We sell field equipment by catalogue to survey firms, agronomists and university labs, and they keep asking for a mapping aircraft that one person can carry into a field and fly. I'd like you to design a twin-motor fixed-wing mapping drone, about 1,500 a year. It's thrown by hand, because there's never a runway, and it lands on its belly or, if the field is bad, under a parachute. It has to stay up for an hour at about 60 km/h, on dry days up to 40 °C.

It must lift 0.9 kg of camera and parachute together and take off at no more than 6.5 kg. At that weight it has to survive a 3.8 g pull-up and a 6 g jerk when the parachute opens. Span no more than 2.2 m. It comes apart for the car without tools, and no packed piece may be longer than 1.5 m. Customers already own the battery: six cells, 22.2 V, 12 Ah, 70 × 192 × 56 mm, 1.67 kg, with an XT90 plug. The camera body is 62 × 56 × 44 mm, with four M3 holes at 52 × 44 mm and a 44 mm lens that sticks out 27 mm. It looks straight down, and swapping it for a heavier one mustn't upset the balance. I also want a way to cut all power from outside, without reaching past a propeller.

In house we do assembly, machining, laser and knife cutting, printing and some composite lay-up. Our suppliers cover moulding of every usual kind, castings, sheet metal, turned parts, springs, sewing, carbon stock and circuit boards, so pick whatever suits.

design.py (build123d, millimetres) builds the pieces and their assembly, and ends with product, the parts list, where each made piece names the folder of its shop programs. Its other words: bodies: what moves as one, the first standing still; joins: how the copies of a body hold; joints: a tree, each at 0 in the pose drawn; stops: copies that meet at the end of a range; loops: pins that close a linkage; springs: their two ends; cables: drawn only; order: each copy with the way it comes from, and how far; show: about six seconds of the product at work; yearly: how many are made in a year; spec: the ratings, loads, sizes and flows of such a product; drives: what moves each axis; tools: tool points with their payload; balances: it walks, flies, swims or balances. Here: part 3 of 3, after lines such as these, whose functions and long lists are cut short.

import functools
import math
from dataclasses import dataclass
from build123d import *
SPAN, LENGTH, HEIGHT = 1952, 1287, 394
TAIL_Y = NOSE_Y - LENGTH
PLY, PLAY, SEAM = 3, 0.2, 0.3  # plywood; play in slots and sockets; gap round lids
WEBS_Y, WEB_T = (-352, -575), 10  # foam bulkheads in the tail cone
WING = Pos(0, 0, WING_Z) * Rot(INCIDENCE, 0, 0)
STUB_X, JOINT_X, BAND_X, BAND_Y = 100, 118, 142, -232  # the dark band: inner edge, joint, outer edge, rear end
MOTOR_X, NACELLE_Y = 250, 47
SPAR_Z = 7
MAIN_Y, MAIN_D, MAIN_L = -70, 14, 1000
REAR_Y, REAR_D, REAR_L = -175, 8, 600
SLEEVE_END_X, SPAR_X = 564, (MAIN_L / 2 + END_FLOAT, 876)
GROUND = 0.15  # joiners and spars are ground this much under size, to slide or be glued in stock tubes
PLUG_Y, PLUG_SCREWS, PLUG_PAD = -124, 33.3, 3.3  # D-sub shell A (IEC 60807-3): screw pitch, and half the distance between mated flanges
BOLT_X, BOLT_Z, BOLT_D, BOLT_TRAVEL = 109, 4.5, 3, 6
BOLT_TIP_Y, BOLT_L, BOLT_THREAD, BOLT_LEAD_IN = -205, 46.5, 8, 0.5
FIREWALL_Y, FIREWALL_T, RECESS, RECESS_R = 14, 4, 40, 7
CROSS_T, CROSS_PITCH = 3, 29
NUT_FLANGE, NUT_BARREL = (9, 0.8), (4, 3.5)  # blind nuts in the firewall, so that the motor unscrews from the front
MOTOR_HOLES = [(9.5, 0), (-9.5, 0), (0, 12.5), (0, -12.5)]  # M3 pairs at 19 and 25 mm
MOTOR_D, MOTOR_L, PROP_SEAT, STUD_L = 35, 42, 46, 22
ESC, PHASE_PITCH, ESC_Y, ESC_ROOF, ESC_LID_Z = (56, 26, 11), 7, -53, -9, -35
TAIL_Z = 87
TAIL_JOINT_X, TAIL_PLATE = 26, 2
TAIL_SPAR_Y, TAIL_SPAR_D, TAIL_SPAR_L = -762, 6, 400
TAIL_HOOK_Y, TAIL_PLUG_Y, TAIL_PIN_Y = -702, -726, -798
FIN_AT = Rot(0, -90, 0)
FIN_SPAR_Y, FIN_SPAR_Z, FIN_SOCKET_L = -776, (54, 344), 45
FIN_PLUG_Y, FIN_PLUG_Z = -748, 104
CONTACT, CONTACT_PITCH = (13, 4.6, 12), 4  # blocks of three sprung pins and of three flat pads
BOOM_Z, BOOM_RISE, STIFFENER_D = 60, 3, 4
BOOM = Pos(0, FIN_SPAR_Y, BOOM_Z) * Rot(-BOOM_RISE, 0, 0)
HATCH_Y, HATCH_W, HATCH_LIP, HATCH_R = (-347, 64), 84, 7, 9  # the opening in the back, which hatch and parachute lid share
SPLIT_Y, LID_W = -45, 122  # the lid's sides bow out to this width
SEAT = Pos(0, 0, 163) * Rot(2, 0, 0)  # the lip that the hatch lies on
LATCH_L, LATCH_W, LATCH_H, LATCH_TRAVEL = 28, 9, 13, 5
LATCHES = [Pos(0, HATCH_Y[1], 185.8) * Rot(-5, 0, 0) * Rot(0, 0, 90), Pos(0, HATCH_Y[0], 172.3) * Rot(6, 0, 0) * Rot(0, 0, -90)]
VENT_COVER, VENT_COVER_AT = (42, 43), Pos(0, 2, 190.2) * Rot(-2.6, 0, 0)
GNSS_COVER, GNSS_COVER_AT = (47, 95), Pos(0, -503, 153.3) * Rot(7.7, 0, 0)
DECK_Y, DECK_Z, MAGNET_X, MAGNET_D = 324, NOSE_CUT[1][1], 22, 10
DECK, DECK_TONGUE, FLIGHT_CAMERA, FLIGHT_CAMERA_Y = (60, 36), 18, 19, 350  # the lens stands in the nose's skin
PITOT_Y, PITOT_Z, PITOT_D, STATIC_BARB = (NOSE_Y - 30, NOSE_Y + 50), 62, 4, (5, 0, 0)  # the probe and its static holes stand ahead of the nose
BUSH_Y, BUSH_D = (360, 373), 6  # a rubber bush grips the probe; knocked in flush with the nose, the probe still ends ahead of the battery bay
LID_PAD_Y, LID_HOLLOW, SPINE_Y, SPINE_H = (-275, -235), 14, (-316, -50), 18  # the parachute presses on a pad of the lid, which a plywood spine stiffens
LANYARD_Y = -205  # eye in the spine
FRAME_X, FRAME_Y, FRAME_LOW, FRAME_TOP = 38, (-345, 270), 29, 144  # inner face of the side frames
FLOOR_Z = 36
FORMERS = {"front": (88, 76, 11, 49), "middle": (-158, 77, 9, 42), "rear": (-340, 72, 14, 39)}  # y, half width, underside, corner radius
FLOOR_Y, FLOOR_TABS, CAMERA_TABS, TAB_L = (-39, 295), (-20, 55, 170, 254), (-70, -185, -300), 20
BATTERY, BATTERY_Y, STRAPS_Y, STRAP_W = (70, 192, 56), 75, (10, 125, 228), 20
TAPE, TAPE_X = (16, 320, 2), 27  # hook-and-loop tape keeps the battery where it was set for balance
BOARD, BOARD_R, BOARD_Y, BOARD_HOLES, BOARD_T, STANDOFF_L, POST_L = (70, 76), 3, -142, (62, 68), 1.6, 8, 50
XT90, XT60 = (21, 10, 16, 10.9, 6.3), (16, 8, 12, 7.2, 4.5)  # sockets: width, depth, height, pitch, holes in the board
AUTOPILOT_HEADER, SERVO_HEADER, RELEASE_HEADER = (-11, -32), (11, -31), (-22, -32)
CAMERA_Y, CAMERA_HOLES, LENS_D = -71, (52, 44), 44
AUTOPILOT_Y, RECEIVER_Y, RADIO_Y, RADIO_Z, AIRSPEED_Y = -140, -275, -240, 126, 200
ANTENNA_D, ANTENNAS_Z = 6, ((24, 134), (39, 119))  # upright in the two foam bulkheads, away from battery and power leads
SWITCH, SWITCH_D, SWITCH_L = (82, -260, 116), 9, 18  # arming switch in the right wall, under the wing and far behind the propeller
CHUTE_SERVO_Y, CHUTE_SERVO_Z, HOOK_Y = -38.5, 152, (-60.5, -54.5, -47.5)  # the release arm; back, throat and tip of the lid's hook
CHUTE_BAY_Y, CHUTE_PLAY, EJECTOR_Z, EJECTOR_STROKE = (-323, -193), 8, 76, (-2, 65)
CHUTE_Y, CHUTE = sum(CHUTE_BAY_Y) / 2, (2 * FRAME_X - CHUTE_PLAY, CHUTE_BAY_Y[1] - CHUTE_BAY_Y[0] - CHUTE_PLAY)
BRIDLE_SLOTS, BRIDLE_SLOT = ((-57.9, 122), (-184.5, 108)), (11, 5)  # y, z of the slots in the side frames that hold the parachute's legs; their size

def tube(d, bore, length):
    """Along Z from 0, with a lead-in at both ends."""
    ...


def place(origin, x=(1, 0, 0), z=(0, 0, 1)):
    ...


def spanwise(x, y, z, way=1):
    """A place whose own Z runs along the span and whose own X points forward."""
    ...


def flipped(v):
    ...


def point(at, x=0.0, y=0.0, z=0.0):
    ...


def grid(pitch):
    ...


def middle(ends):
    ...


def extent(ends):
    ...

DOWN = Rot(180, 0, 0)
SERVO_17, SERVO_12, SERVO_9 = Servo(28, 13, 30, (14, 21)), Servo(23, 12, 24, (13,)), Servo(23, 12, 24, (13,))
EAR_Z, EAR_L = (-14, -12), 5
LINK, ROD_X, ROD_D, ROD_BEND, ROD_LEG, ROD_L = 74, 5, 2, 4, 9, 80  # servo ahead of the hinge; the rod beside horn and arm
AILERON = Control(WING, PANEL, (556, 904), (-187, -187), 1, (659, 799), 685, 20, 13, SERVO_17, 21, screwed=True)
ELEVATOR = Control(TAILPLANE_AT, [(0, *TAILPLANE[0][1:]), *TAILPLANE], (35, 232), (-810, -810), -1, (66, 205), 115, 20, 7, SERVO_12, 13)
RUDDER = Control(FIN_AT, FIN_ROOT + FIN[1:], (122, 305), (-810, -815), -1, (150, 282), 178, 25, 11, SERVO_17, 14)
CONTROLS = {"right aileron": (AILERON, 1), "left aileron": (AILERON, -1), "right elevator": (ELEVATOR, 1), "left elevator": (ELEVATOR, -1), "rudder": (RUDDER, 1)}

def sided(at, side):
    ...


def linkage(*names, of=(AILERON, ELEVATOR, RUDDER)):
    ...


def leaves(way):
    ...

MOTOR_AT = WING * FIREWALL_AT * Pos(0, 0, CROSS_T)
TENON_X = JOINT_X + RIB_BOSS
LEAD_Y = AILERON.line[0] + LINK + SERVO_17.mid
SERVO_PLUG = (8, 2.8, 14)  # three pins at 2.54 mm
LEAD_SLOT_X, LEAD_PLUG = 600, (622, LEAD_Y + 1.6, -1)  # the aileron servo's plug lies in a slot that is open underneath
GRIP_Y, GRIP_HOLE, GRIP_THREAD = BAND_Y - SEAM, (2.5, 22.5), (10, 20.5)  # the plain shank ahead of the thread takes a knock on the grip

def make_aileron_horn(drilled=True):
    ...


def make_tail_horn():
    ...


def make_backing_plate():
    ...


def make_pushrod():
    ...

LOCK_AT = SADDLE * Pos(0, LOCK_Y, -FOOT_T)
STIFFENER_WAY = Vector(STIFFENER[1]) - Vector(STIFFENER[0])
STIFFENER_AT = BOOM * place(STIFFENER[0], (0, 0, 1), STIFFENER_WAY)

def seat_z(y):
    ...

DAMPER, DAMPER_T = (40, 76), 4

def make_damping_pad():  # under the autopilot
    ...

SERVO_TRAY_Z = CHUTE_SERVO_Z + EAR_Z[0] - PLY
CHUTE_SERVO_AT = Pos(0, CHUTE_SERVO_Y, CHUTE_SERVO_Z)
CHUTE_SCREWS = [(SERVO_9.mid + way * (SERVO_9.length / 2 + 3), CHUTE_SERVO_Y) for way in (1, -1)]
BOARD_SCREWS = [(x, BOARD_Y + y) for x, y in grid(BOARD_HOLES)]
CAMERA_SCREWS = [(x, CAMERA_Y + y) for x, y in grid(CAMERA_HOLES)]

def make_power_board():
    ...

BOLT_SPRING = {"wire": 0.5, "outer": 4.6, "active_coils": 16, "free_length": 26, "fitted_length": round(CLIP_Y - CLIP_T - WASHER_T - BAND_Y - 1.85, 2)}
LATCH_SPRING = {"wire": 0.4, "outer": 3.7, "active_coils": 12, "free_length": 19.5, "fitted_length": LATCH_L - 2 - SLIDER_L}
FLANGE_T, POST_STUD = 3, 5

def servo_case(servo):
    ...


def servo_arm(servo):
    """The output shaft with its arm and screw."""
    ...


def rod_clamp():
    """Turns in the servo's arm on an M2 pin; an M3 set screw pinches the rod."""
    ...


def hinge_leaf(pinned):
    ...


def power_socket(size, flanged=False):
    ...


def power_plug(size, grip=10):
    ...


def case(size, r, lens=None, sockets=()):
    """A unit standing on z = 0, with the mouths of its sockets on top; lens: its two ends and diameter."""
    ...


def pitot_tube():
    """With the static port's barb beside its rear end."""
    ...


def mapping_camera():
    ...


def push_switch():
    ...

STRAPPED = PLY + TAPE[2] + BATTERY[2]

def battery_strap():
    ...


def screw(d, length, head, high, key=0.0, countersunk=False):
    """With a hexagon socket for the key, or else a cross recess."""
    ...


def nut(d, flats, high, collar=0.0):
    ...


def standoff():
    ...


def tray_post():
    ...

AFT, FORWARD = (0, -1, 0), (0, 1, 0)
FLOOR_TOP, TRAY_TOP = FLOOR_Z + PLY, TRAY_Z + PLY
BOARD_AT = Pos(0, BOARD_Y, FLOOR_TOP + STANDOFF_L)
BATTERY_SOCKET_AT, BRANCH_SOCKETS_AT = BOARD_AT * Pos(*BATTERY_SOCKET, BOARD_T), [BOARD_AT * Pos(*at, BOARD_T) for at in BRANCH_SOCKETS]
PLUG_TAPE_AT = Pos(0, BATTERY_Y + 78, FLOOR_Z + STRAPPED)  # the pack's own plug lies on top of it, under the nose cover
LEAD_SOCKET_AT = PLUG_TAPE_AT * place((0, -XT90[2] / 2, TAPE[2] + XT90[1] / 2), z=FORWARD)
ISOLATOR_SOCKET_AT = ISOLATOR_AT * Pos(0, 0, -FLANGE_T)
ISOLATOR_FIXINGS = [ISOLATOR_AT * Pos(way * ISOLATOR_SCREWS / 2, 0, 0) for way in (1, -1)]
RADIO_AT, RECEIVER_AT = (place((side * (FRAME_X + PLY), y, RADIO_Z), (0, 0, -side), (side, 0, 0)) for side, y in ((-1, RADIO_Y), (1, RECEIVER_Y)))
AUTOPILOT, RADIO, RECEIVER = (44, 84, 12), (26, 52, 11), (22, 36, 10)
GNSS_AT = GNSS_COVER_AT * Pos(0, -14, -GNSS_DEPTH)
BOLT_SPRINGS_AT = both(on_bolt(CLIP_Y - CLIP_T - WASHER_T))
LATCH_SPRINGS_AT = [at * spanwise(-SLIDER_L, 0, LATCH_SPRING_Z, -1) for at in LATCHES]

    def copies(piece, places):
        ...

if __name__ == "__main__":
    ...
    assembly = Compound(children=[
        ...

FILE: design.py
        *copies(servo_case(SERVO_17), linkage("servo", of=(AILERON, RUDDER))),  # Large servo
        *copies(servo_arm(SERVO_17), linkage("arm", of=(AILERON, RUDDER))),  # Large servo arm
        *copies(servo_case(SERVO_12), linkage("servo", of=(ELEVATOR,))),  # Small servo
        *copies(servo_arm(SERVO_12), linkage("arm", of=(ELEVATOR,))),  # Small servo arm
        *copies(make_aileron_horn(), linkage("horn", of=(AILERON,))),  # Aileron horn
        *copies(make_backing_plate(), linkage("backing", of=(AILERON,))),  # Backing plate
        *copies(screw(2.2, 9.5, 4.2, 1.8), linkage("screw a", "screw b", of=(AILERON,))),  # Horn screw
        *copies(make_tail_horn(), linkage("horn", of=(ELEVATOR, RUDDER))),  # Tail horn
        *copies(make_pushrod(), linkage("rod")),  # Pushrod
        *copies(tube(6, ROD_D - 0.04, 1), linkage("keeper")),  # Rod keeper
        *copies(rod_clamp(), linkage("clamp")),  # Rod clamp
        *copies(screw(3, 3, 0, 0, 1.5), linkage("grub")),  # Clamp screw
        *copies(nut(2, 4, 1.6, 0.6), linkage("nut")),  # Clamp nut
        *copies(hinge_leaf(True), leaves(1)),  # Fixed leaf
        *copies(hinge_leaf(False), leaves(-1)),  # Moving leaf
        CHUTE_SERVO_AT * servo_case(SERVO_9),  # Release servo-1
        CHUTE_SERVO_AT * Rot(0, 0, -90) * servo_arm(SERVO_9),  # Release arm-1
        *copies(screw(2, 8, 4, 1.6), [Pos(x, y, CHUTE_SERVO_Z + EAR_Z[1]) for x, y in CHUTE_SCREWS]),  # Servo screw
        *copies(nut(2, 4, 1.6, 0.6), [Pos(x, y, SERVO_TRAY_Z) * DOWN for x, y in CHUTE_SCREWS]),  # Servo nut
        Pos(0, CHUTE_Y, EJECTOR_Z + PLY) * case((*CHUTE, seat_z(LID_PAD_Y[0]) - EJECTOR_Z - PLY), 6),  # Parachute-1
        BOARD_AT * make_power_board(),  # Power board-1
        *copies(standoff(), [Pos(x, y, FLOOR_TOP) for x, y in BOARD_SCREWS]),  # Standoff
        *copies(tray_post(), [BOARD_AT * Pos(x, y, BOARD_T) for x, y in grid(BOARD_HOLES)]),  # Tray post
        *copies(screw(3, 8, 5.5, 3, 2.5), [Pos(x, y, TRAY_TOP) for x, y in BOARD_SCREWS]),  # Board screw
        *copies(screw(3, 6, 5.6, 2.4), [Pos(x, y, FLOOR_Z) * DOWN for x, y in BOARD_SCREWS]),  # Tray screw
        *copies(screw(3, 8, 5.6, 2.4), [Pos(x, y, FLOOR_Z) * DOWN for x, y in CAMERA_SCREWS]),  # Camera screw
        *copies(power_socket(XT90), [BATTERY_SOCKET_AT, LEAD_SOCKET_AT]),  # Main socket
        *copies(power_plug(XT90), [BATTERY_SOCKET_AT, LEAD_SOCKET_AT]),  # Main plug
        ISOLATOR_SOCKET_AT * power_socket(XT90, flanged=True),  # Isolator socket-1
        ISOLATOR_SOCKET_AT * power_plug(XT90, grip=18),  # Isolator plug-1
        *copies(screw(3, 12, 5.6, 2.4), [at * Pos(0, 0, PLY) for at in ISOLATOR_FIXINGS]),  # Isolator screw
        *copies(nut(3, 5.5, 2.4, 1.6), [at * Pos(0, 0, -FLANGE_T) * DOWN for at in ISOLATOR_FIXINGS]),  # Isolator nut
        *copies(power_socket(XT60), BRANCH_SOCKETS_AT),  # Branch socket
        *copies(power_plug(XT60), BRANCH_SOCKETS_AT),  # Branch plug
        *copies(case(TAPE, 1), [Pos(x, middle(FLOOR_Y), FLOOR_TOP) for x in (TAPE_X, -TAPE_X)]),  # Battery tape
        Pos(0, BATTERY_Y, FLOOR_TOP + TAPE[2]) * case(BATTERY, 4),  # Battery-1
        PLUG_TAPE_AT * case((25, 36, TAPE[2]), 1),  # Plug tape-1
        *copies(battery_strap(), [Pos(0, y, FLOOR_Z + STRAPPED / 2) for y in STRAPS_Y[:2]]),  # Strap
        Pos(0, CAMERA_Y, FLOOR_TOP) * mapping_camera(),  # Mapping camera-1
        Pos(0, BOARD_Y, TRAY_TOP) * make_damping_pad(),  # Damping pad-1
        Pos(0, AUTOPILOT_Y, TRAY_TOP + DAMPER_T) * case(AUTOPILOT, 4, sockets=[(0, 36, 38, 8), *[(x, y, 10, 4) for x in (-13, 0, 13) for y in (24, -24, -34)]]),  # Autopilot-1
        RECEIVER_AT * case(RECEIVER, 2, sockets=[(0, 13, 8, 3)]),  # Receiver-1
        RADIO_AT * case(RADIO, 2, sockets=[(0, 20, 10, 4)]),  # Telemetry radio-1
        Pos(0, WEBS_Y[0], ANTENNAS_Z[0][0]) * tube(ANTENNA_D, 0, extent(ANTENNAS_Z[0])),  # Telemetry antenna-1
        Pos(0, WEBS_Y[1], ANTENNAS_Z[1][0]) * tube(ANTENNA_D, 0, extent(ANTENNAS_Z[1])),  # Control antenna-1
        spanwise(*SWITCH) * push_switch(),  # Arming switch-1
        GNSS_AT * case((38, 38, 11), 4),  # GNSS receiver-1
        Pos(0, AIRSPEED_Y, FLOOR_Z - 9) * case((18, 24, 9), 1),  # Airspeed sensor-1
        place((0, PITOT_Y[0], PITOT_Z), z=FORWARD) * pitot_tube(),  # Pitot tube-1
        place((0, BUSH_Y[0], PITOT_Z), z=FORWARD) * tube(BUSH_D, PITOT_D - PLAY, extent(BUSH_Y)),  # Pitot bush-1
        Pos(0, FLIGHT_CAMERA_Y, DECK_Z) * case([FLIGHT_CAMERA] * 3, 2, ((0, 9, 9), (0, 22, 9), 13)),  # Flight camera-1
    ])


# ---------------------------------------------------------------- the product
def n(name, *numbers):
    return [f"{name}-{k}" for k in numbers or (1,)]


def share(name, k, each):
    """The k-th set of copies."""
    return n(name, *range((k - 1) * each + 1, k * each + 1))


def xyz(v):
    return [round(c, 4) for c in Vector(v)]


def heading(at, x=0.0, y=0.0, z=0.0):
    return xyz(point(at, x, y, z) - at.position)


def put(what, way=None, travel=40, **more):
    return {"put": what, **({"from": list(way), "travel": travel} if way else {}), **more}


def joined(how, firsts, seconds):
    return [[a, b, how] for a in firsts for b in seconds]


def hinge(name, on, at, **more):
    return {"name": name, "type": "hinge", "on": on, "moves": name, "at": xyz(at.position), "axis": heading(at, z=1), **more}


def slide(name, on, at, axis, travel, start=0, **more):
    return {"name": name, "type": "slide", "on": on, "moves": name, "at": xyz(at), "axis": list(axis), "range": [start, travel], **more}


def thread(d, pitch, start, end, male=False):
    return {"male": male, "d": d, "pitch": pitch, "from": list(start), "to": list(end)}


def made(material, finish, *names):
    return {name: {"folder": name.lower().replace(" ", "_"), "material": material, "finish": finish} for name in names}


def bought(name, material, finish, grams, **more):
    return {"bought": name, "material": material, "finish": finish, "grams": grams, **more}


def carbon(d, bore, length):
    return bought(f"carbon fibre {'tube' if bore else 'rod'} {d:g}{f' x {bore:g}' if bore else ''}, {length:.0f} long", "carbon fibre", "black plastic",
                  round(1.55e-3 * math.pi / 4 * (d * d - bore * bore) * length, 1))


WHITE, DARK, GREY = "#ecebe9 plastic", "#2c2c2e plastic", "#6e7074 plastic"
MOTOR = "brushless outrunner motor 2820, 595 KV, 22.2 V 40 A, with M6 propeller adapter"
LARGE_SERVO, SMALL_SERVO = "hobby servo 17 g, metal gears, 5 V, 0.34 N m", "hobby servo 12 g, metal gears, 5 V, 0.2 N m"
RELEASE_SERVO, PINNED_HINGE = "hobby servo 9 g, 5 V, 0.15 N m", "pinned nylon hinge 10 x 26"
HANDED = [f"{side} {piece}" for side in ("Right", "Left") for piece in ("shell", "wing", "spar cover", "aileron", "tailplane", "elevator")]
pieces = {
    **made("foam", WHITE, *HANDED, "Hatch", "Nose cover", "Parachute lid", "Fin", "Rudder"),
    **made("foam", "dark grey plastic", "Belly pad", "Damping pad"),
    **made("PA6-GF30", DARK, "Right wing rib", "Left wing rib", "Right stub rib", "Left stub rib", "Tail connector", "Fin foot", "Tail lock"),
    **made("PA6", DARK, "Tail rib", "Latch housing"), **made("acetal (POM)", DARK, "Latch slider"),
    **made("PA6", "#dedcd6 plastic", "Bolt grip", "Aileron horn", "Tail horn", "Backing plate"),
    **made("ASA", GREY, "Vent cover", "GNSS cover"), **made("PC", WHITE, "Controller cover"),
    **made("plywood", "plywood", "Side frame", "Front former", "Middle former", "Rear former", "Battery floor", "Camera tray", "Avionics tray", "Bay wall", "Nose deck", "Firewall", "Latch keeper", "Lid hook",
           "Servo tray", "Tail deck", "Isolator plate", "Ejector", "Spring seat"),
    **made("aluminium 6061-T6", "black anodised", "Motor cross"), **made("stainless steel 420", "stainless steel", "Wing bolt"),
    **made("steel C45", "zinc steel", "Pushrod"), **made("stainless steel 304", "stainless steel", "Bolt spring", "Latch spring", "Ejector spring"), **made("FR4", "green plastic", "Power board"),
    "Main joiner": carbon(MAIN_D - GROUND, MAIN_D - 2, MAIN_L), "Rear joiner": carbon(REAR_D - GROUND, REAR_D - 2, REAR_L),
    "Main sleeve": carbon(MAIN_D + 2, MAIN_D, SLEEVE_END_X - TENON_X), "Rear sleeve": carbon(REAR_D + 2, REAR_D, REAR_L / 2 - TENON_X),
    "Outer spar": carbon(MAIN_D - GROUND, MAIN_D - 1, extent(SPAR_X)), "Stiffener": carbon(STIFFENER_D, 0, STIFFENER_WAY.length),
    "Tail joiner": carbon(TAIL_SPAR_D - GROUND, TAIL_SPAR_D - 2, TAIL_SPAR_L), "Tail sleeve": carbon(TAIL_SPAR_D + 2, TAIL_SPAR_D, TAIL_SPAR_L / 2 - TAIL_JOINT_X - TAIL_PLATE),
    "Fin spar": carbon(TAIL_SPAR_D - GROUND, TAIL_SPAR_D - 2, extent(FIN_SPAR_Z)), "Fin sleeve": carbon(TAIL_SPAR_D + 2, TAIL_SPAR_D, FIN_SOCKET_L),
    "Motor base": bought(MOTOR, "aluminium", "black anodised", 18, threads=[thread(3, 0.5, (x, y, 0), (x, y, 5)) for x, y in MOTOR_HOLES]),
    "Motor stator": bought(MOTOR, "copper on silicon steel", "copper", 66), "Motor bearing": bought(MOTOR, "bearing steel", "steel", 1.5),
    "Motor bell": bought(MOTOR, "aluminium and steel", "grey anodised", 58, threads=[thread(6, 1, (0, 0, PROP_SEAT), (0, 0, PROP_SEAT + STUD_L), True)]),
    "Right propeller": bought("propeller 11 x 7 inch, left-hand", "PA6-GF30", "#c9c9c9 plastic", 23),
    "Left propeller": bought("propeller 11 x 7 inch, right-hand", "PA6-GF30", "#c9c9c9 plastic", 23),
    "Speed controller": bought("brushless speed controller 40 A, 6 cells, with brake, 5 V supply, finned heat sink and bullet sockets", "FR4 in sleeve", "black plastic", 46),
    "Large servo": bought(LARGE_SERVO, "PA6", "black plastic", 15.5), "Large servo arm": bought(LARGE_SERVO, "acetal", "white plastic", 1.5),
    "Small servo": bought(SMALL_SERVO, "PA6", "black plastic", 11), "Small servo arm": bought(SMALL_SERVO, "acetal", "white plastic", 1),
    "Release servo": bought(RELEASE_SERVO, "PA6", "blue plastic", 8), "Release arm": bought(RELEASE_SERVO, "acetal", "white plastic", 1),
    "Fixed leaf": bought(PINNED_HINGE, "PA6", "#dedcd6 plastic", 0.3), "Moving leaf": bought(PINNED_HINGE, "PA6", "#dedcd6 plastic", 0.2),
    "Rod clamp": bought("pushrod linkage stopper for 2 mm wire, M2 pin", "brass", "nickel", 1.2, threads=[thread(2, 0.4, (0, 0, -1.2), (0, 0, -4), True), thread(3, 0.5, (0, 0, ROD_X + 4), (0, 0, ROD_X))]),
    "Rod keeper": bought("push-on retaining clip for 2 mm wire", "spring steel", "blackened steel", 0.1),
    "Wing plug": bought("D-sub 7W2 plug, 40 A snap-in crimp contacts", "steel and PBT", "nickel", 10), "Wing socket": bought("D-sub 7W2 socket, 40 A snap-in crimp contacts", "steel and PBT", "nickel", 10),
    "Tail contact": bought("pogo connector, 3 pins at 4 mm, 3 A, 2 mm stroke", "PA6 and gilt brass", "black plastic", 1.2),
    "Contact target": bought("pogo target connector, 3 flat pads at 4 mm, 3 A", "PA6 and gilt brass", "black plastic", 1),
    "Isolator socket": bought("XT90 panel connector with flange, female, anti-spark, 90 A", "PA6", "yellow plastic", 10),
    "Isolator plug": bought("XT90 loop plug, male, its poles bridged inside the grip, 90 A", "PA6", "red plastic", 11),
    "Servo plug": bought("servo plug, 3 pins at 2.54", "PA6", "black plastic", 0.6), "Servo socket": bought("servo socket, 3 pins at 2.54", "PA6", "black plastic", 0.5),
    "Main socket": bought("XT90 connector, male, 90 A", "PA6", "yellow plastic", 7), "Main plug": bought("XT90-S anti-spark connector, female, 90 A", "PA6", "yellow plastic", 8),
    "Branch socket": bought("XT60 connector, female, 60 A", "PA6", "yellow plastic", 3.5), "Branch plug": bought("XT60 connector, male, 60 A", "PA6", "yellow plastic", 3.5),
    "Battery": bought("lithium polymer pack, 6 cells, 22.2 V, 12 Ah, 15 C, with its own protection board, thermistor and 90 A fuse", "lithium polymer", "blue plastic", 1670),
    "Strap": bought("hook-and-loop strap 20 x 400", "fabric", "black fabric", 6),
    "Battery tape": bought("self-adhesive hook-and-loop tape, 16 wide, both halves", "fabric", "black fabric", 4),
    "Plug tape": bought("self-adhesive hook-and-loop tape, 25 wide, both halves", "fabric", "black fabric", 0.8),
    "Mapping camera": bought("mapping camera 24 MP with 25 mm lens, 5 V 3 W", "aluminium", "black anodised", 210, threads=[thread(3, 0.5, (x, y, 0), (x, y, 6)) for x, y in grid(CAMERA_HOLES)]),
    "Flight camera": bought("flight camera 19 x 19, 5 V 0.5 W", "ABS", "black plastic", 8),
    "Autopilot": bought("autopilot 44 x 84 x 12 with gyroscopes, accelerometers and barometer, 5 V 2.5 W", "ABS", "dark grey plastic", 34),
    "Receiver": bought("radio control receiver 2.4 GHz, 5 V 0.3 W", "ABS", "black plastic", 9),
    "Telemetry radio": bought("telemetry and video radio, 5 V 3 W", "aluminium", "black anodised", 24),
    "Arming switch": bought("arming push switch with lamp, 3.3 V", "ABS", "red plastic", 4),
    "GNSS receiver": bought("satellite receiver with compass, 5 V 0.3 W", "ABS", "black plastic", 20),
    "Airspeed sensor": bought("differential pressure sensor, I2C, 5 V 0.02 W", "FR4", "green plastic", 4),
    "Pitot tube": bought("pitot-static tube, 4 across, 80 long", "aluminium", "aluminium", 4), "Pitot bush": bought("rubber sleeve 6 x 3.8, 13 long", "rubber CR", "black rubber", 0.3),
    "Telemetry antenna": bought("sleeve dipole antenna 6 x 110 for the data and video link, with coaxial lead", "ABS", "black plastic", 7),
    "Control antenna": bought("sleeve dipole antenna 6 x 80, 2.4 GHz, with coaxial lead", "ABS", "black plastic", 5),
    "Parachute": bought("recovery parachute 1.8 m in its deployment bag, with lanyard and separate 10 mm webbing bridle, its two legs forked", "fabric", "orange fabric", 170),
    "Cross nut": bought("tee nut M3 x 3.5, four prongs, steel, flange 9", "steel", "zinc steel", 0.5, threads=[thread(3, 0.5, (0, 0, NUT_BARREL[1]), (0, 0, -NUT_FLANGE[1]))]),
    "Latch pin": bought("slotted spring pin ISO 8752 2 x 8, stainless", "stainless spring steel 301", "stainless steel", 0.12),
    "Thumb screw": bought("knurled thumb screw M3 x 10, low, head 12 x 2.5", "stainless steel 303", "stainless steel", 2.7, threads=[thread(3, 0.5, (0, 0, 0), (0, 0, -10), True)]),
    "Standoff": bought("hexagon standoff M3 x 8, female-female, 5.5 across flats, brass", "brass", "brass", 1.41,
                       threads=[thread(3, 0.5, (0, 0, z), (0, 0, STANDOFF_L / 2)) for z in (0, STANDOFF_L)]),
    "Tray post": bought("hexagon standoff M3 x 50, male-female, 5.5 across flats, aluminium", "aluminium", "aluminium", 3.5,
                        threads=[thread(3, 0.5, (0, 0, 0), (0, 0, -POST_STUD), True), thread(3, 0.5, (0, 0, POST_L), (0, 0, POST_L - 8))]),

    **{name: {"bought": standard} for name, standard in {
        "Bolt clip": "DIN6799 2.3", "Bolt washer": "ISO7089 M3", "Lock insert": "INSERT M3x6", "Motor screw": "ISO10642 M3x8",
        "Cross screw": "ISO4762 M3x8", "Propeller washer": "ISO7089 M6", "Propeller nut": "ISO7040 M6",
        "Plug screw": "TAPPING 2.9x9.5", "Isolator screw": "ISO7045 M3x12", "Isolator nut": "ISO10511 M3", "Horn screw": "TAPPING 2.2x9.5",
        "Clamp screw": "ISO4026 M3x3", "Clamp nut": "ISO10511 M2", "Servo screw": "ISO7045 M2x8", "Servo nut": "ISO10511 M2",
        "Board screw": "ISO4762 M3x8", "Camera screw": "ISO7045 M3x8", "Tray screw": "ISO7045 M3x6", "Magnet": "MAGNET 10x3"}.items()}}
pieces["Wing bolt"]["threads"] = [thread(BOLT_D, 0.5, (0, 0, 0), (0, 0, BOLT_THREAD), True)]
pieces["Bolt grip"]["threads"] = [thread(BOLT_D, 0.5, *[(-x, 0, 0) for x in GRIP_THREAD])]

ABOVE, BELOW, RIGHT, LEFT = (0, 0, 1), (0, 0, -1), (1, 0, 0), (-1, 0, 0)
SHELLS, SIDES = ["Right shell-1", "Left shell-1"], [(1, 1, "right"), (2, -1, "left")]
# Nose cover, tailplane halves and fin come off by hand, the way that they go on, but count with the fuselage
bodies, joins, joints, loops, stops, springs, drives, order = {"fuselage": list(SHELLS)}, [], [], [], [], [], [], []

# Each control surface: servo arm, clamp, rod and horn form a four-bar linkage
RIGGING = {}
for k, (name, (control, side)) in enumerate(CONTROLS.items(), 1):
    at = {part: sided(control.parent * where, side) for part, where in control.links.items()}
    hand, kind = name.split()[0], name.split()[-1]
    size, number, stall, foam, carrier = {"aileron": ("Large", k, 0.34, f"{hand} wing", f"{hand} wing"), "elevator": ("Small", k - 2, 0.2, f"{hand} tailplane", "fuselage"),
                                          "rudder": ("Large", 3, 0.34, "fin", "fuselage")}[kind]
    servo, arm, surface, foam = n(f"{size} servo", number), n(f"{size} servo arm", number), n(name.capitalize()), n(foam.capitalize())
    fixed, moving = share("Fixed leaf", k, 2), share("Moving leaf", k, 2)
    horn, fixings = (n("Aileron horn", k), [n("Backing plate", k), share("Horn screw", k, 2)]) if control.screwed else (n("Tail horn", k - 2), [])
    bodies.setdefault(carrier, []).extend(servo + fixed)
    bodies[name] = sum(fixings, surface + moving + horn)
    bodies[f"{name} servo"] = arm
    bodies[f"{name} rod"] = [f"{part}-{k}" for part in ("Pushrod", "Rod keeper", "Rod clamp", "Clamp screw", "Clamp nut")]
    joins += joined("glue", servo + fixed, foam) + joined("glue", moving + horn, surface) + joined("clamp", n("Rod keeper", k), n("Pushrod", k))
    joints += [hinge(name, carrier, at["hinge"], range=[-control.throw, control.throw]), hinge(f"{name} servo", carrier, at["arm"]), hinge(f"{name} rod", f"{name} servo", at["clamp"])]
    loops.append({"between": [f"{name} rod", name], "at": xyz(point(at["rod"], z=-ROD_X)), "axis": heading(at["rod"], z=1)})
    ratio = (point(at["rod"], z=-ROD_X) - at["hinge"].position).length / control.arm
    # Peak is the servo's stall torque through the linkage, and a third of it is taken as rated
    drives.append({"joint": name, "by": servo + arm, "rated": round(stall * ratio / 3, 2), "peak": round(stall * ratio, 2), "speed": round(60 / 0.13 / ratio)})
    outward, along, inward = heading(at["horn"], z=1), heading(at["arm"], z=1), heading(at["arm"], z=-1)
    RIGGING[name] = [put(servo + arm, outward), put([f"@{name}"], heading(control.parent, z=control.side), 40),
                     put([f"@{name} rod"], along, 12), put(n("Clamp nut", k) + n("Rod keeper", k), inward, 4)]
    order += [{"group": name, "steps": [put(surface), *[put([a, b], heading(control.parent, z=control.side), 20) for a, b in zip(fixed, moving)], put(horn, outward, 20),
                                        *[put(what, heading(at["backing"], z=1), 30) for what in fixings]]},
              {"group": f"{name} rod", "steps": [put(n("Pushrod", k)), put(n("Rod clamp", k), heading(at["rod"], x=1), 15), put(n("Clamp screw", k), along, 10)]}]

# Wings, power units, root joints and tailplane halves
for k, side, hand in SIDES:
    Hand, out, inboard = hand.capitalize(), (side, 0, 0), (-side, 0, 0)
    ahead, astern, under = heading(WING, y=1), heading(WING, y=-1), heading(WING, z=-1)
    wing, cover, rib, stub, prop, half = (n(f"{Hand} {part}") for part in ("wing", "spar cover", "wing rib", "stub rib", "propeller", "tailplane"))
    motor = n("Motor base", k) + n("Motor stator", k) + share("Motor bearing", k, 2)
    tubes = n("Main sleeve", k) + n("Rear sleeve", k) + n("Outer spar", k)
    lead = n("Servo socket", k) + n("Servo plug", k)
    bodies[f"{hand} wing"] += (wing + cover + rib + motor + tubes + lead + [f"{part}-{k}" for part in ("Firewall", "Motor cross", "Speed controller", "Controller cover", "Wing plug")]
                               + [copy for part in ("Motor screw", "Cross screw", "Cross nut") for copy in share(part, k, 4)]
                               + share("Plug screw", 2 * k - 1, 2))
    bodies[f"{hand} propeller"] = prop + [f"{part}-{k}" for part in ("Motor bell", "Propeller washer", "Propeller nut")]
    bodies[f"{hand} wing bolt"] = [f"{part}-{k}" for part in ("Wing bolt", "Bolt grip", "Bolt clip", "Bolt washer")]
    joins += (joined("glue", cover + rib + tubes + n("Firewall", k) + n("Speed controller", k) + n("Controller cover", k), wing) + joined("glue", n("Outer spar", k), n("Main sleeve", k))
              + joined("glue", tubes[:2], rib) + joined("glue", stub + n("Tail connector", k) + n("Stiffener", k), n(f"{Hand} shell"))
              + joined("glue", n("Tail rib", k) + n("Tail sleeve", k) + n("Contact target", k), half) + joined("glue", n("Tail contact", k), n("Tail connector", k))
              + joined("snap", n("Tail rib", k), n("Tail connector", k)) + joined("snap", n("Bolt clip", k), n("Wing bolt", k))
              + joined("press", share("Cross nut", k, 4), n("Firewall", k)) + joined("glue", lead, cover)
              + joined("solder", n("Branch socket", k), n("Power board")) + joined("press", n("Branch plug", k), n("Branch socket", k)))
    seat = BOLT_SPRINGS_AT[k - 1]
    joints = [slide(f"{hand} wing bolt", "fuselage", seat.position, astern, BOLT_TRAVEL),
              slide(f"{hand} wing", "fuselage", point(WING, side * JOINT_X, MAIN_Y, SPAR_Z), out, MAIN_L / 2 - STUB_X, comes_out=True,
                    after={f"{hand} wing bolt": BOLT_TRAVEL}, holds_by=n("Wing bolt", k) + rib),
              hinge(f"{hand} propeller", f"{hand} wing", sided(MOTOR_AT, side))] + joints
    stops += [{"joint": f"{hand} wing bolt", "at": 0, "between": n("Bolt clip", k) + stub}, {"joint": f"{hand} wing bolt", "at": BOLT_TRAVEL, "between": n("Bolt washer", k) + stub},
              {"joint": f"{hand} wing", "at": 0, "between": rib + stub}]
    springs.append({"copy": f"Bolt spring-{k}", "from": ["fuselage", xyz(point(seat, z=BOLT_SPRING["fitted_length"]))], "to": [f"{hand} wing bolt", xyz(seat.position)]})
    # 595 rpm/V gives 0.016 N m/A: 30 A rated, 40 A peak, and 13,200 rpm unloaded at 22.2 V
    drives.append({"joint": f"{hand} propeller", "by": n("Motor stator", k) + n("Motor bell", k), "rated": 0.48, "peak": 0.64, "speed": 13200 * 6})
    order += [
        {"group": f"{hand} power unit", "steps": [
            put(motor + n("Motor bell", k)), put(n("Motor cross", k), astern), put(share("Motor screw", k, 4), astern)]},
        {"group": f"{hand} firewall", "steps": [put(n("Firewall", k)), put(share("Cross nut", k, 4), astern)]},
        {"group": f"{hand} spar cover", "steps": [put(cover), put(lead[:1], under)]},
        # The harness goes in with the cover; its contacts pass through the rib's window and snap into the wing plug. Controller and servo plug onto it
        {"group": f"{hand} wing", "steps": [
            put(wing), put(tubes[1:], under), put(tubes[:1], inboard, 460), put([f"@{hand} spar cover"], under, 70), put(rib, inboard),
            put(n("Wing plug", k), inboard), put(share("Plug screw", 2 * k - 1, 2), inboard),
            put([f"@{hand} firewall"], ahead, 60), put([f"@{hand} power unit"], ahead, 60), put(share("Cross screw", k, 4), ahead, 70),
            put(n("Speed controller", k), under), put(n("Controller cover", k), under), *RIGGING[f"{hand} aileron"], put(lead[1:], path=[[6 * side, 0, 0], heading(WING, 6 * side, 0, -30)])]},
        {"group": f"{hand} stub rib", "steps": [
            put(stub), put(n("Wing socket", k), out), put(share("Plug screw", 2 * k, 2), out),
            put(n("Bolt spring", k), inboard), put(n("Bolt washer", k), inboard), put(n("Wing bolt", k), astern), put(n("Bolt clip", k), inboard), put(n("Bolt grip", k), astern)]},
        {"group": f"{hand} tail connector", "steps": [put(n("Tail connector", k)), put(n("Tail contact", k), inboard)]},
        {"group": f"{hand} tailplane", "steps": [put(half), put(n("Tail sleeve", k) + n("Contact target", k), BELOW), put(n("Tail rib", k), inboard), *RIGGING[f"{hand} elevator"]]}]

# Hatch and parachute lid, each with its slider
bodies["hatch"], bodies["parachute lid"] = ["Hatch-1", "Vent cover-1", *n("Magnet", 7, 8)], ["Parachute lid-1", "Lid hook-1"]
for k, (name, carrier, at, seat) in enumerate(zip(("front latch", "rear latch"), ("hatch", "parachute lid"), LATCHES, LATCH_SPRINGS_AT), 1):
    bodies[name] = n("Latch slider", k)
    bodies[carrier] += [f"Latch {part}-{k}" for part in ("housing", "pin", "spring")]
    joins += joined("glue", n("Latch housing", k), bodies[carrier][:1]) + joined("press", n("Latch pin", k), n("Latch housing", k))
    joints.append(slide(name, carrier, seat.position, heading(at, x=-1), LATCH_TRAVEL))
    stops += [{"joint": name, "at": end, "between": n("Latch slider", k) + n("Latch pin", k)} for end in (0, LATCH_TRAVEL)]
    springs.append({"copy": f"Latch spring-{k}", "from": [carrier, xyz(point(seat, z=LATCH_SPRING["fitted_length"]))], "to": [name, xyz(seat.position)]})
    order.append({"group": name, "steps": [put(n("Latch housing", k)), put(n("Latch spring", k), heading(at, z=1)), put(n("Latch slider", k), heading(at, x=1)), put(n("Latch pin", k), RIGHT)]})
joints.insert(0, slide("hatch", "fuselage", point(SEAT, y=middle((SPLIT_Y, HATCH_Y[1]))), ABOVE, 60, comes_out=True, after={"front latch": LATCH_TRAVEL},
                       holds_by=["Latch slider-1", "Latch keeper-1"]))
stops.append({"joint": "hatch", "at": 0, "between": ["Hatch-1", SHELLS[0]]})

# Parachute bay: the servo's arm swings off the hook, the ejector throws lid and pack out of the back with 0.7 J, and the lid tows the bag off the canopy.
# The bridle's two legs rise freely from the side frames, so the aircraft hangs level and lands on its belly pad
RELEASED, LID_TIP, THROWN = {"parachute latch": 80}, 60, 220
bodies["parachute latch"], bodies["ejector"] = n("Release arm"), ["Ejector-1", "Spring seat-2", "Parachute-1"]
joins.append(["Parachute-1", "Ejector-1", "rests"])
joints.insert(0, {"name": "parachute lid", "type": "turn-slide", "on": "fuselage", "moves": "parachute lid", "at": xyz(LATCHES[1].position), "axis": list(ABOVE), "about": list(RIGHT),
                  "range": {"slide": [0, THROWN], "turn": [0, LID_TIP]}, "comes_out": True, "after": {**RELEASED, "rear latch": LATCH_TRAVEL},
                  "holds_by": "load"})  # once unhooked, ejector and airstream move it; its slider need only be drawn to lift it straight off
joints += [hinge("parachute latch", "fuselage", CHUTE_SERVO_AT, range=[0, RELEASED["parachute latch"]]),
           slide("ejector", "fuselage", (0, CHUTE_Y, EJECTOR_Z), ABOVE, EJECTOR_STROKE[1], EJECTOR_STROKE[0],
                 after={**RELEASED, "parachute lid.turn": LID_TIP, "parachute lid.slide": THROWN}, holds_by=["Parachute-1", "Parachute lid-1"])]
stops += [*[{"joint": f"parachute lid.{way}", "at": 0, "between": ["Parachute lid-1", SHELLS[0]]} for way in ("slide", "turn")],
          *[{"joint": "ejector", "at": end, "between": ["Ejector-1", "Bay wall-1"]} for end in EJECTOR_STROKE]]
springs.append({"copy": "Ejector spring-1", "from": ["fuselage", [0, CHUTE_Y, FLOOR_TOP]], "to": ["ejector", [0, CHUTE_Y, EJECTOR_Z]]})
drives.append({"joint": "parachute latch", "by": ["Release servo-1", "Release arm-1"], "rated": 0.05, "peak": 0.15, "speed": 500})

TRAYS, FORMER_COPIES = ["Battery floor-1", "Camera tray-1", "Servo tray-1", *n("Bay wall", 1, 2)], [f"{name.capitalize()} former-1" for name in FORMERS]
TRAPPED, ANTENNAS = ["Tail lock-1", "Pitot bush-1", "Nose deck-1", *n("Latch keeper", 1, 2)], ["Telemetry antenna-1", "Control antenna-1"]
JOINERS = ["Main joiner-1", "Rear joiner-1", "Tail joiner-1"]
# Motor, cross, tray, camera, board and clamp screws and the wing bolts go in with thread locker, which is not listed
joins += (joined("glue", n("Battery tape", 1, 2), ["Battery-1", "Battery floor-1"]) + joined("glue", SHELLS[:1], SHELLS[1:]) + joined("glue", TRAYS + FORMER_COPIES, n("Side frame", 1, 2))
          + joined("glue", FORMER_COPIES + TRAPPED + ANTENNAS + n("Tail deck", 1, 2) + ["Belly pad-1", "GNSS cover-1", "GNSS receiver-1", "Battery floor-1"], SHELLS)
          + [[frame, other, "glue"] for frame, *others in zip(n("Side frame", 1, 2), SHELLS, ("Receiver-1", "Telemetry radio-1")) for other in others]
          + joined("glue", n("Stiffener", 1, 2), ["Rear former-1", "Tail deck-1"]) + joined("glue", n("Fin sleeve"), n("Tail deck", 1, 2) + SHELLS) + joined("press", JOINERS, SHELLS)
          + joined("glue", n("Tail contact", 3), n("Tail deck", 2)) + joined("glue", n("Spring seat", 1), n("Camera tray")) + joined("glue", n("Spring seat", 2), n("Ejector"))
          + joined("glue", n("Damping pad"), ["Avionics tray-1", "Autopilot-1"]) + joined("glue", n("Airspeed sensor"), n("Battery floor")) + joined("press", n("Pitot tube"), n("Pitot bush"))
          + joined("glue", n("Flight camera") + n("Magnet", 1, 2), n("Nose deck")) + joined("glue", n("Magnet", 3, 4), n("Nose cover"))
          + [["Magnet-1", "Magnet-3", "magnet"], ["Magnet-2", "Magnet-4", "magnet"], ["Magnet-5", SHELLS[0], "glue"], ["Magnet-6", SHELLS[1], "glue"]]
          + joined("glue", ["Fin spar-1", "Fin foot-1", "Contact target-3"], n("Fin")) + joined("overmould", n("Tail lock"), n("Lock insert"))
          + joined("glue", n("Lid hook"), n("Parachute lid")) + joined("tie", n("Strap", 1, 2), ["Battery-1", "Battery floor-1"])
          + joined("glue", ["Arming switch-1", "Isolator plate-1"], SHELLS[:1]) + joined("glue", n("Vent cover") + n("Magnet", 7, 8), n("Hatch"))
          + joined("solder", n("Main socket"), n("Power board")) + joined("glue", n("Plug tape"), ["Main socket-2", "Battery-1"])
          + [[f"{kind} plug-{k}", f"{kind} socket-{k}", "press"] for kind, k in (("Main", 1), ("Main", 2), ("Isolator", 1))])
order += [
    {"group": "board", "steps": [put(n("Power board")), put(n("Main socket") + n("Branch socket", 1, 2), ABOVE)]},
    {"group": "camera tray", "steps": [put(n("Camera tray")), put(share("Standoff", 1, 4) + n("Spring seat"), ABOVE), put(share("Tray screw", 1, 4), BELOW)]},
    {"group": "servo tray", "steps": [put(n("Servo tray")), put(["Release servo-1", "Release arm-1"], ABOVE), put(n("Servo screw", 1, 2), ABOVE), put(n("Servo nut", 1, 2), BELOW)]},
    {"group": "parachute bay", "steps": [
        put(n("Ejector")), put(n("Spring seat", 2), BELOW), put(n("Bay wall", 1), AFT), put(n("Bay wall", 2), FORWARD), put(n("Ejector spring"), BELOW), put(["@camera tray"], BELOW)]},
    {"group": "fin socket", "steps": [put(n("Fin sleeve")), put(n("Tail deck", 1), BELOW), put(n("Tail deck", 2), ABOVE), put(n("Tail contact", 3), ABOVE)]},
    {"group": "frame", "steps": [
        put(n("Side frame", 2)), put(["@parachute bay"], RIGHT), put(n("Battery floor"), RIGHT), put(["@servo tray"], RIGHT), put(n("Side frame", 1), RIGHT),
        put(FORMER_COPIES + n("Airspeed sensor"), BELOW, 90), put(n("Receiver"), RIGHT), put(n("Telemetry radio"), LEFT),
        *[put(n("Stiffener", k), heading(sided(STIFFENER_AT, side), z=-1), 100) for k, side, _ in SIDES], put(["@fin socket"], heading(BOOM, y=-1), 70)]},
    {"group": "tail lock", "steps": [put(n("Lock insert")), put(n("Tail lock"), heading(LOCK_AT, z=-1))]},  # the lock is moulded round the insert, not pushed on
    {"group": "fin", "steps": [put(n("Fin")), put(["Fin spar-1", "Contact target-3"], RIGHT, 60), put(n("Fin foot"), BELOW), *RIGGING["rudder"]]},
    {"group": "hatch", "steps": [put(n("Hatch")), put(n("Vent cover"), heading(VENT_COVER_AT, z=1)), put(n("Magnet", 7, 8), heading(SEAT, z=-1)), put(["@front latch"], heading(LATCHES[0], z=1))]},
    {"group": "nose cover", "steps": [put(n("Nose cover")), put(n("Magnet", 3, 4), BELOW)]},
    {"group": "parachute lid", "steps": [put(n("Parachute lid")), put(n("Lid hook"), BELOW), put(["@rear latch"], heading(LATCHES[1], z=1))]},
    {"group": "isolator", "steps": [put(n("Isolator plate")), put(n("Isolator socket"), LEFT), put(n("Isolator screw", 1, 2), RIGHT), put(n("Isolator nut", 1, 2), LEFT)]},
    {"group": "right shell", "steps": [put(SHELLS[:1]), put(["@isolator"], LEFT, 100), put(n("Arming switch"), RIGHT)]},
    put(SHELLS[1:]), put(["@frame"], RIGHT, 120), put(["@tail lock"], RIGHT), put(TRAPPED[1:], RIGHT), put(ANTENNAS, path=[[20, 0, 0], [20, 0, 160]]),
    put(["@right shell"], RIGHT, 120), put(n("Pitot tube"), AFT, 140),
    put(n("Mapping camera"), path=[[0, 0, 32], [0, 230, 32], [0, 230, 190]]), put(share("Camera screw", 1, 4), BELOW, 50),
    put(["@board"], ABOVE, 160), put(share("Tray post", 1, 4), ABOVE, 160), put(n("Main plug") + n("Branch plug", 1, 2), ABOVE, 150),
    *[put(what, ABOVE, 100) for what in (n("Avionics tray"), share("Board screw", 1, 4), n("Damping pad"), n("Autopilot"))],
    *[put([f"@{hand} {part}"], (side, 0, 0), 60) for _, side, hand in SIDES for part in ("stub rib", "tail connector")],
    put(n("Belly pad"), BELOW), put(n("Magnet", 1, 2) + n("Flight camera"), ABOVE), put(n("Magnet", 5, 6), heading(SEAT, z=1)),
    put(n("GNSS receiver"), heading(GNSS_AT, z=1)), put(n("GNSS cover"), heading(GNSS_AT, z=1)),
    put(JOINERS, RIGHT, 650),
    *[put([f"@{hand} tailplane"], (side, 0, 0), 220) for _, side, hand in SIDES], put(["@fin"], ABOVE, 80), put(n("Thumb screw"), heading(LOCK_AT, z=1), 15),
    *[put([f"@{hand} wing"], (side, 0, 0), 420, aside={copy: heading(WING, y=-BOLT_TRAVEL) for copy in bodies[f"{hand} wing bolt"]}) for _, side, hand in SIDES],
    put(n("Battery tape", 1, 2), path=[[0, 0, 62], [0, 140, 62], [0, 140, 160]]), put(n("Battery"), path=[[0, 0, 10], [0, 114, 10], [0, 114, 160]]),
    put(n("Strap", 1, 2), in_place="threaded"), put(n("Plug tape"), ABOVE, 90), put(n("Main socket", 2), ABOVE, 90), put(n("Main plug", 2), FORWARD), put(["@nose cover"], FORWARD, 300),
    # Lid and hatch go on with their sliders held back and the release arm swung away
    put(n("Parachute"), ABOVE, 110), put(["@parachute lid"], path=[[0, 3.4, 0.4], [0, 3.4, 60]], aside={"Release arm-1": [-5, 0, 0]}),
    put(["@hatch"], ABOVE, 60, turn={"at": xyz(LATCHES[0].position), "axis": list(LEFT), "angle": LID_TIP}),
    *[put(what, heading(WING, y=1)) for what in (["Right propeller-1", "Left propeller-1"], n("Propeller washer", 1, 2), n("Propeller nut", 1, 2))], put(n("Isolator plug"), RIGHT)]


def cable(d, colour, route, body="fuselage", at=Location(), side=1, start=None, end=None):
    """start, end: the way that it leaves its socket at either end, if not along its route."""
    spots = [point(at, *p) if side > 0 else flipped(point(at, *p)) for p in route]
    legs = [(b - a).normalized() for a, b in zip(spots, spots[1:])]
    ways = [Vector(start) if start else legs[0], *[(a + b).normalized() for a, b in zip(legs, legs[1:])], -Vector(end) if end else legs[-1]]
    return {"d": d, "finish": f"{colour} rubber", "through": [[body, xyz(p), xyz(way)] for p, way in zip(spots, ways)]}


# Supply rails
#   22.2 V, 80 A peak: battery (12 Ah, 15 C, own protection and 90 A fuse), its XT90 plug, 10 AWG pair with the isolator in the plus lead, XT90 on the power board, shunts
#   22.2 V, 40 A each: 40 A blade fuse, XT60 plug, 14 AWG pair, the wing plug's two power contacts, bullet plugs, speed controller, three phase leads, motor
#     A full pack would drive 48 A through a motor at launch, so the autopilot caps the throttle at 21 V (37 A a side) and the shunts' reading at 75 A
#   5 V, 2.7 A: 3 A fuse, first regulator on the board; six-core lead with the current and voltage signals, autopilot, sensors, cameras and radios (2 A);
#     and a 1 A fuse and two-core lead for the release servo alone, so that a fault on the servo rail leaves the parachute working
#   5 V, 5 A: 3 A fuse, second regulator, two-core lead, the autopilot's servo rail, five flight servos; the controllers' own 5 V outputs stay unconnected
#   The autopilot reads the pack's voltage and current, and turns for home well before the pack's protection would act
# Outputs: a throttle and an aileron on the signal contacts of each wing plug; elevators and rudder on the three tail contacts; the release servo's signal; camera trigger
# Inputs: satellite receiver and compass, airspeed sensor, control receiver and telemetry radio with their antennas, flight camera; each servo reads its own potentiometer
# Stop: pulling the isolator's loop plug, outside and 280 behind the propellers, cuts all power; it goes in last, so the battery is changed with the motors dead.
#   The arming switch, or the radio's throttle cut, ends both throttle signals; the controllers then brake the motors, and only then may the lid be released
# Launch: once armed, the autopilot keeps both motors stopped until 0.3 s after its accelerometers have felt the throw's push end
FLAT, LEAD, PHASE, BRANCH, MAIN, WEBBING = 1.2, 2, 2.6, 3.4, 5, 1.5  # a flat lead has plus, minus and its signals side by side
PORT_Z = TRAY_TOP + DAMPER_T + AUTOPILOT[2] - 1
RAIL_Y, PORT_Y = AUTOPILOT_Y + 36, [AUTOPILOT_Y + y for y in (24, -24, -34)]
CUP_X = (JOINT_X - PLUG_PAD - 8, JOINT_X + PLUG_PAD + 8)  # crimp barrels of wing socket and wing plug
BRANCH_TOP = point(BRANCH_SOCKETS_AT[0], z=XT60[2] + 10)
RELEASE_LEAD = point(CHUTE_SERVO_AT, SERVO_9.mid, 0, -SERVO_9.height - 4)


def pole(at, way, z=0.0):
    """Where a lead leaves an XT90."""
    return tuple(point(at, way * XT90[3] / 2, 0, z))


def header(spot):
    return tuple(point(BOARD_AT, *spot, BOARD_T))


def to_wing_socket(y):
    return [tuple(point(WING, x, PLUG_Y + y, SPAR_Z)) for x in (72, CUP_X[0])]


def past_the_bay(z):
    """Outside the left frame, and through the first bulkhead's window."""
    return [(-40, -140, z + 22), (-48, -170, z + 10), (-47, -215, z), (-46, WEBS_Y[0], z)]


def down_the_tail(rail_x, z, x):
    return [(rail_x, RAIL_Y, PORT_Z), (rail_x - 9, -113, z + 36), *past_the_bay(z), (-14, WEBS_Y[1], z - 6), (x, -660, 82), (x, -695, 76)]


def to_controller(x, y):
    return [(CUP_X[1], y, SPAR_Z), (195, y, SPAR_Z), (x - 28, y, SPAR_Z), (x - 5, -109, 5.5), (x, -98, -7), (x, -82, -14.5)]


def bridle_end(k, side):
    """10 mm webbing, tied round the top of a side frame through its slot. Each leg has an end on either side; only its stowed run is drawn"""
    (y, z), x, r, top = BRIDLE_SLOTS[k], FRAME_X + PLY / 2, 5, seat_z(LID_PAD_Y[0])
    start, run = ((14, [(30, -130, 156.5), (34, -76, 157), (34.5, -61, 152.5)]), (8, [(28, -188, 154)]))[k]
    turns = [(math.cos(i * math.pi / 4), math.sin(i * math.pi / 4)) for i in range(5)]
    loop = [(x - r, y, FRAME_TOP - 1), *[(x - r * c, y, z + r - r * s) for c, s in turns], *[(x + r * c, y, FRAME_TOP - 1 + r * s) for c, s in turns[:3]]]
    return cable(WEBBING, "orange", [(start, LID_PAD_Y[1] + 20, top), (start, CHUTE_BAY_Y[1] - 4, top + 3), *run, *loop], side=side)


UPRIGHT, XT90_L = {"start": ABOVE, "end": ABOVE}, XT90[2] + 10
PACK_FRONT = BATTERY_Y + BATTERY[1] / 2
cables = [
    *[cable(MAIN, colour, [(way * XT90[3] / 2, PACK_FRONT, 56), (way * XT90[3] / 2, PACK_FRONT + 24, 80), pole(LEAD_SOCKET_AT, way, XT90_L)], start=FORWARD, end=FORWARD)
      for way, colour in ((1, "red"), (-1, "black"))],
    cable(MAIN, "red", [pole(LEAD_SOCKET_AT, 1), (24, 80, 104), (54, 10, 100), (64, -90, 96), (60, -140, 92), (47, -178, 85), (53, -202, 92), pole(ISOLATOR_SOCKET_AT, 1)], start=AFT, end=LEFT),
    cable(MAIN, "red", [pole(ISOLATOR_SOCKET_AT, -1), (53, -214, 95), (46, -197, 95), (45, -176, 94), (34, -153, 93), (18, -131, 94), (9, -117, 88), pole(BATTERY_SOCKET_AT, 1, XT90_L)], start=LEFT, end=ABOVE),
    cable(MAIN, "black", [pole(LEAD_SOCKET_AT, -1), (16, 78, 104), (32, 0, 103), (26, -55, 102), (2, -92, 98), pole(BATTERY_SOCKET_AT, -1, XT90_L)], start=AFT, end=ABOVE),
    cable(LEAD, "red", [header(AUTOPILOT_HEADER), (-17, -168, 74), (-28, -160, 100), (-28, -162, 119), (-20, -170, 128), (-13, PORT_Y[2], PORT_Z)], **UPRIGHT),
    cable(LEAD, "red", [header(SERVO_HEADER), (18, -160, 72), (30, -139, 92), (29, -128, 114), (23, -113, 129), (17, RAIL_Y, PORT_Z)], **UPRIGHT),
    *[cable(FLAT, colour, [header(RELEASE_HEADER), (-20, -160, 70), (-15, -120, 86), (-15, -85, 96), (0, -48, 110), tuple(RELEASE_LEAD)], at=Pos(way * FLAT / 2, 0, 0), start=ABOVE, end=BELOW)
      for way, colour in ((1, "red"), (-1, "black"))],
    cable(FLAT, "orange", [(4, RAIL_Y, PORT_Z), (5, -94, 128), (7, -70, 120), (8, -48, 115), tuple(RELEASE_LEAD + (2.5, 0, 0))], start=ABOVE, end=BELOW),
    cable(FLAT, "black", [(0, CAMERA_Y - 20, 82), (8, -88, 87), (11, -91, 100), (7, -94, 126), (2, -106, 137), (0, PORT_Y[0], PORT_Z)], **UPRIGHT),
    cable(FLAT, "black", [(0, AIRSPEED_Y - 12, 31), (0, 160, 29), (-8, 88, 26), (-30, 50, 24), (-46, 25, 28), (-48, -10, 70), (-44, -45, 97), (-32, -70, 104), (-26, -96, 124),
                          (-19, -112, 128), (-13, PORT_Y[0], PORT_Z)], end=ABOVE),
    # Hoses for total and static pressure
    *[cable(3, "white", [(x, PITOT_Y[0], PITOT_Z), (x, 312, 52), (x, 303, 37), (x, 289, 31.5), (x, AIRSPEED_Y + 12, 31)], start=AFT, end=FORWARD) for x in (0, STATIC_BARB[0])],
    cable(FLAT, "yellow", [(0, FLIGHT_CAMERA_Y - FLIGHT_CAMERA / 2, 86), (0, 305, 87), (0, 292, 95), (-4, 278, 103), (-26, 200, 106), (-44, 90, 112), (-60, -70, 116), (-62, -170, 120),
                           (-60, -210, 123), tuple(point(RADIO_AT, -3, 20, RADIO[2] - 1))], end=LEFT),
    cable(FLAT, "black", [(-13, PORT_Y[1], PORT_Z), (-22, -152, 132), (-42, -152, 133), (-56, -180, 131), (-59, -210, 129), tuple(point(RADIO_AT, 3, 20, RADIO[2] - 1))], start=ABOVE, end=LEFT),
    cable(FLAT, "black", [(13, PORT_Y[2], PORT_Z), (22, -160, 133), (42, -152, 133), (54, -180, 130), (58, -252, 126), tuple(point(RECEIVER_AT, 0, 13, RECEIVER[2] - 1))], start=ABOVE, end=RIGHT),
    cable(FLAT, "red", [(13, PORT_Y[1], PORT_Z), (22, -152, 128), (42, -148, 126), (52, -180, 120), (55, -250, 116), tuple(point(spanwise(*SWITCH), z=-SWITCH_L))], start=ABOVE, end=LEFT),
    # Coaxial leads to the antennas
    cable(FLAT, "grey", [tuple(point(RADIO_AT, 0, -RADIO[1] / 2, 5)), (-50, -310, 116), (-42, -348, 110), (-24, -362, 70), (-ANTENNA_D / 2, WEBS_Y[0], 46)], start=AFT, end=LEFT),
    cable(FLAT, "grey", [tuple(point(RECEIVER_AT, 0, -RECEIVER[1] / 2, 5)), (45, WEBS_Y[0], 112), (24, -550, 64), (ANTENNA_D / 2, WEBS_Y[1], 56)], start=AFT, end=RIGHT),
    cable(LEAD, "black", [(0, PORT_Y[1], PORT_Z), (-8, -148, 132), *past_the_bay(104), (-14, -430, 112),
                          *[tuple(point(GNSS_COVER_AT, 0, y, z)) for y, z in ((36, -26), (29, -15), (18, -10), (5, -10))]], start=ABOVE),
    *[bridle_end(k, side) for k in (0, 1) for side in (1, -1)],
    # The lanyard from the lid's spine to the top of the bag; only its stowed run is drawn
    cable(LEAD, "orange", [(0, LANYARD_Y, seat_z(LANYARD_Y) + LID_HOLLOW / 2), (18, LANYARD_Y - 4, seat_z(LANYARD_Y) + 6), (26, LANYARD_Y - 16, seat_z(LID_PAD_Y[0]))], "parachute lid", start=RIGHT),
    cable(FLAT, "orange", [*down_the_tail(-3, 98, 0), (0, -728, 77), (0, -740, 79), (0, FIN_PLUG_Y, FIN_PLUG_Z - CONTACT[2])], start=ABOVE, end=BELOW),
    cable(FLAT, "orange", [(0, FIN_PLUG_Y, FIN_PLUG_Z + CONTACT[2]), (1, FIN_PLUG_Y + 1.5, 124), tuple(point(FIN_AT * RUDDER.links["servo"], SERVO_17.mid, 0, -SERVO_17.height - 4))])]
for k, side, hand in SIDES:
    in_wing = {"body": f"{hand} wing", "at": WING, "side": side}
    for way, colour in ((1, "red"), (-1, "black")):
        x, y = BRANCH_TOP.X + way * XT60[3] / 2, PLUG_Y + 6.9 * way
        cables += [cable(BRANCH, colour, [(x, BRANCH_TOP.Y, BRANCH_TOP.Z), (39.5, BRANCH_TOP.Y + 4 * way, 92), (50, y, 116), *to_wing_socket(6.9 * way)], side=side, start=ABOVE),
                   cable(BRANCH, colour, to_controller(MOTOR_X - PHASE_PITCH * way, y), end=AFT, **in_wing)]
    cables += [*[cable(PHASE, "blue", [(MOTOR_X + i * PHASE_PITCH, -17, -14.5), (MOTOR_X + 5 * i, -3, -20), *[(MOTOR_X + 3 * i, y, z) for y, z in ((11.5, -24.5), (FIREWALL_Y + CROSS_T + 2.5, -16))]],
                       start=FORWARD, end=BELOW, **in_wing) for i in (-1, 0, 1)],
               *[cable(FLAT, "orange", [(x, RAIL_Y, PORT_Z), (x + 8, -109, 139), (48, PLUG_Y + y + 3, 144), *to_wing_socket(y)], side=side, start=ABOVE) for x, y in ((10, -1.6), (13.5, 1.6))],
               cable(FLAT, "white", to_controller(MOTOR_X, PLUG_Y + 1.6), end=AFT, **in_wing),
               cable(FLAT, "orange", [(CUP_X[1], PLUG_Y - 1.6, SPAR_Z), (215, PLUG_Y - 1.6, 10), (270, PLUG_Y, 10), *[(x, LEAD_Y, 4.5) for x in (315, 330, 560, 580)],
                                      (LEAD_PLUG[0] - SERVO_PLUG[2], *LEAD_PLUG[1:])], **in_wing),
               cable(FLAT, "orange", [(LEAD_PLUG[0] + SERVO_PLUG[2], *LEAD_PLUG[1:]), (AILERON.horn_x - SERVO_17.height - 4, *LEAD_PLUG[1:])], **in_wing),
               cable(FLAT, "orange", [*down_the_tail(3 * side - 3, 98 + 2 * side, 3.5 * side), (2.5 * side, TAIL_PLUG_Y + 10, 83), (side * (TAIL_JOINT_X - CONTACT[2]), TAIL_PLUG_Y, TAIL_Z)],
                     start=ABOVE, end=(-side, 0, 0)),
               cable(FLAT, "orange", [(TAIL_JOINT_X + CONTACT[2], TAIL_PLUG_Y, TAIL_Z), (ELEVATOR.horn_x - SERVO_12.height - 4, TAIL_PLUG_Y, TAIL_Z)], side=side)]


def flying(turns, roll=0, pitch=0, yaw=0):
    return {"move": {"right propeller": -360 * turns, "left propeller": 360 * turns, "right aileron": roll, "left aileron": roll,
                     "right elevator": pitch, "left elevator": -pitch, "rudder": yaw}, "seconds": 1, "steady": True}


product = {
    "name": "Twin-motor fixed-wing mapping drone", "yearly": 1500, "balances": True,
    "pieces": pieces, "bodies": bodies, "joins": joins, "joints": joints, "loops": loops, "stops": stops, "springs": springs,
    "drives": drives, "cables": cables, "order": order,
    "tools": [{"on": "Camera tray-1", "at": [0, CAMERA_Y, FLOOR_TOP], "payload_kg": 0.9}],
    "show": [flying(3, pitch=-20), flying(6, roll=-20, yaw=25), flying(9, roll=20, yaw=-25), flying(12, pitch=20), flying(15),
             *[{"move": move, "seconds": 0.4} for move in (RELEASED, {"parachute lid.turn": LID_TIP}, {"parachute lid.slide": THROWN, "ejector": EJECTOR_STROKE[1]})]],
    "spec": {"size": [SPAN, PITOT_Y[1] - TAIL_Y, HEIGHT], "grams": 4800, "volts": 22.2,
             # At 6.5 kg: the parachute's opening shock of 6 g, aft and upward, the battery at 3.8 g, a gust on the fin, and on each side lift at 3.8 g, static thrust and tail download;
             # the air's loads are spread over the foam and pass through the sleeves, but are put on the joiners and the fin's spar
             "loads": [*[{"on": f"Side frame-{k}", "newtons": 190, "way": list(way), "at": [side * (FRAME_X + PLY / 2), BRIDLE_SLOTS[0][0], BRIDLE_SLOTS[0][1] + BRIDLE_SLOT[1] / 2 + 1]}
                         for k, side, _ in SIDES for way in (AFT, ABOVE)],
                       {"on": "Fin spar-1", "newtons": 17, "way": list(RIGHT), "at": [0, FIN_SPAR_Y, 241]},
                       {"on": "Battery floor-1", "newtons": 62, "way": list(BELOW), "at": [0, BATTERY_Y, FLOOR_TOP]}] + [load for k, side, hand in SIDES for load in (
                 {"on": "Main joiner-1", "newtons": 120, "way": list(ABOVE), "at": xyz(point(WING, side * 450, MAIN_Y, SPAR_Z))},
                 {"on": f"Motor cross-{k}", "newtons": 30, "way": heading(WING, y=1)},
                 {"on": "Tail joiner-1", "newtons": 12, "way": list(BELOW), "at": [side * 160, TAIL_SPAR_Y, TAIL_Z]})]}}
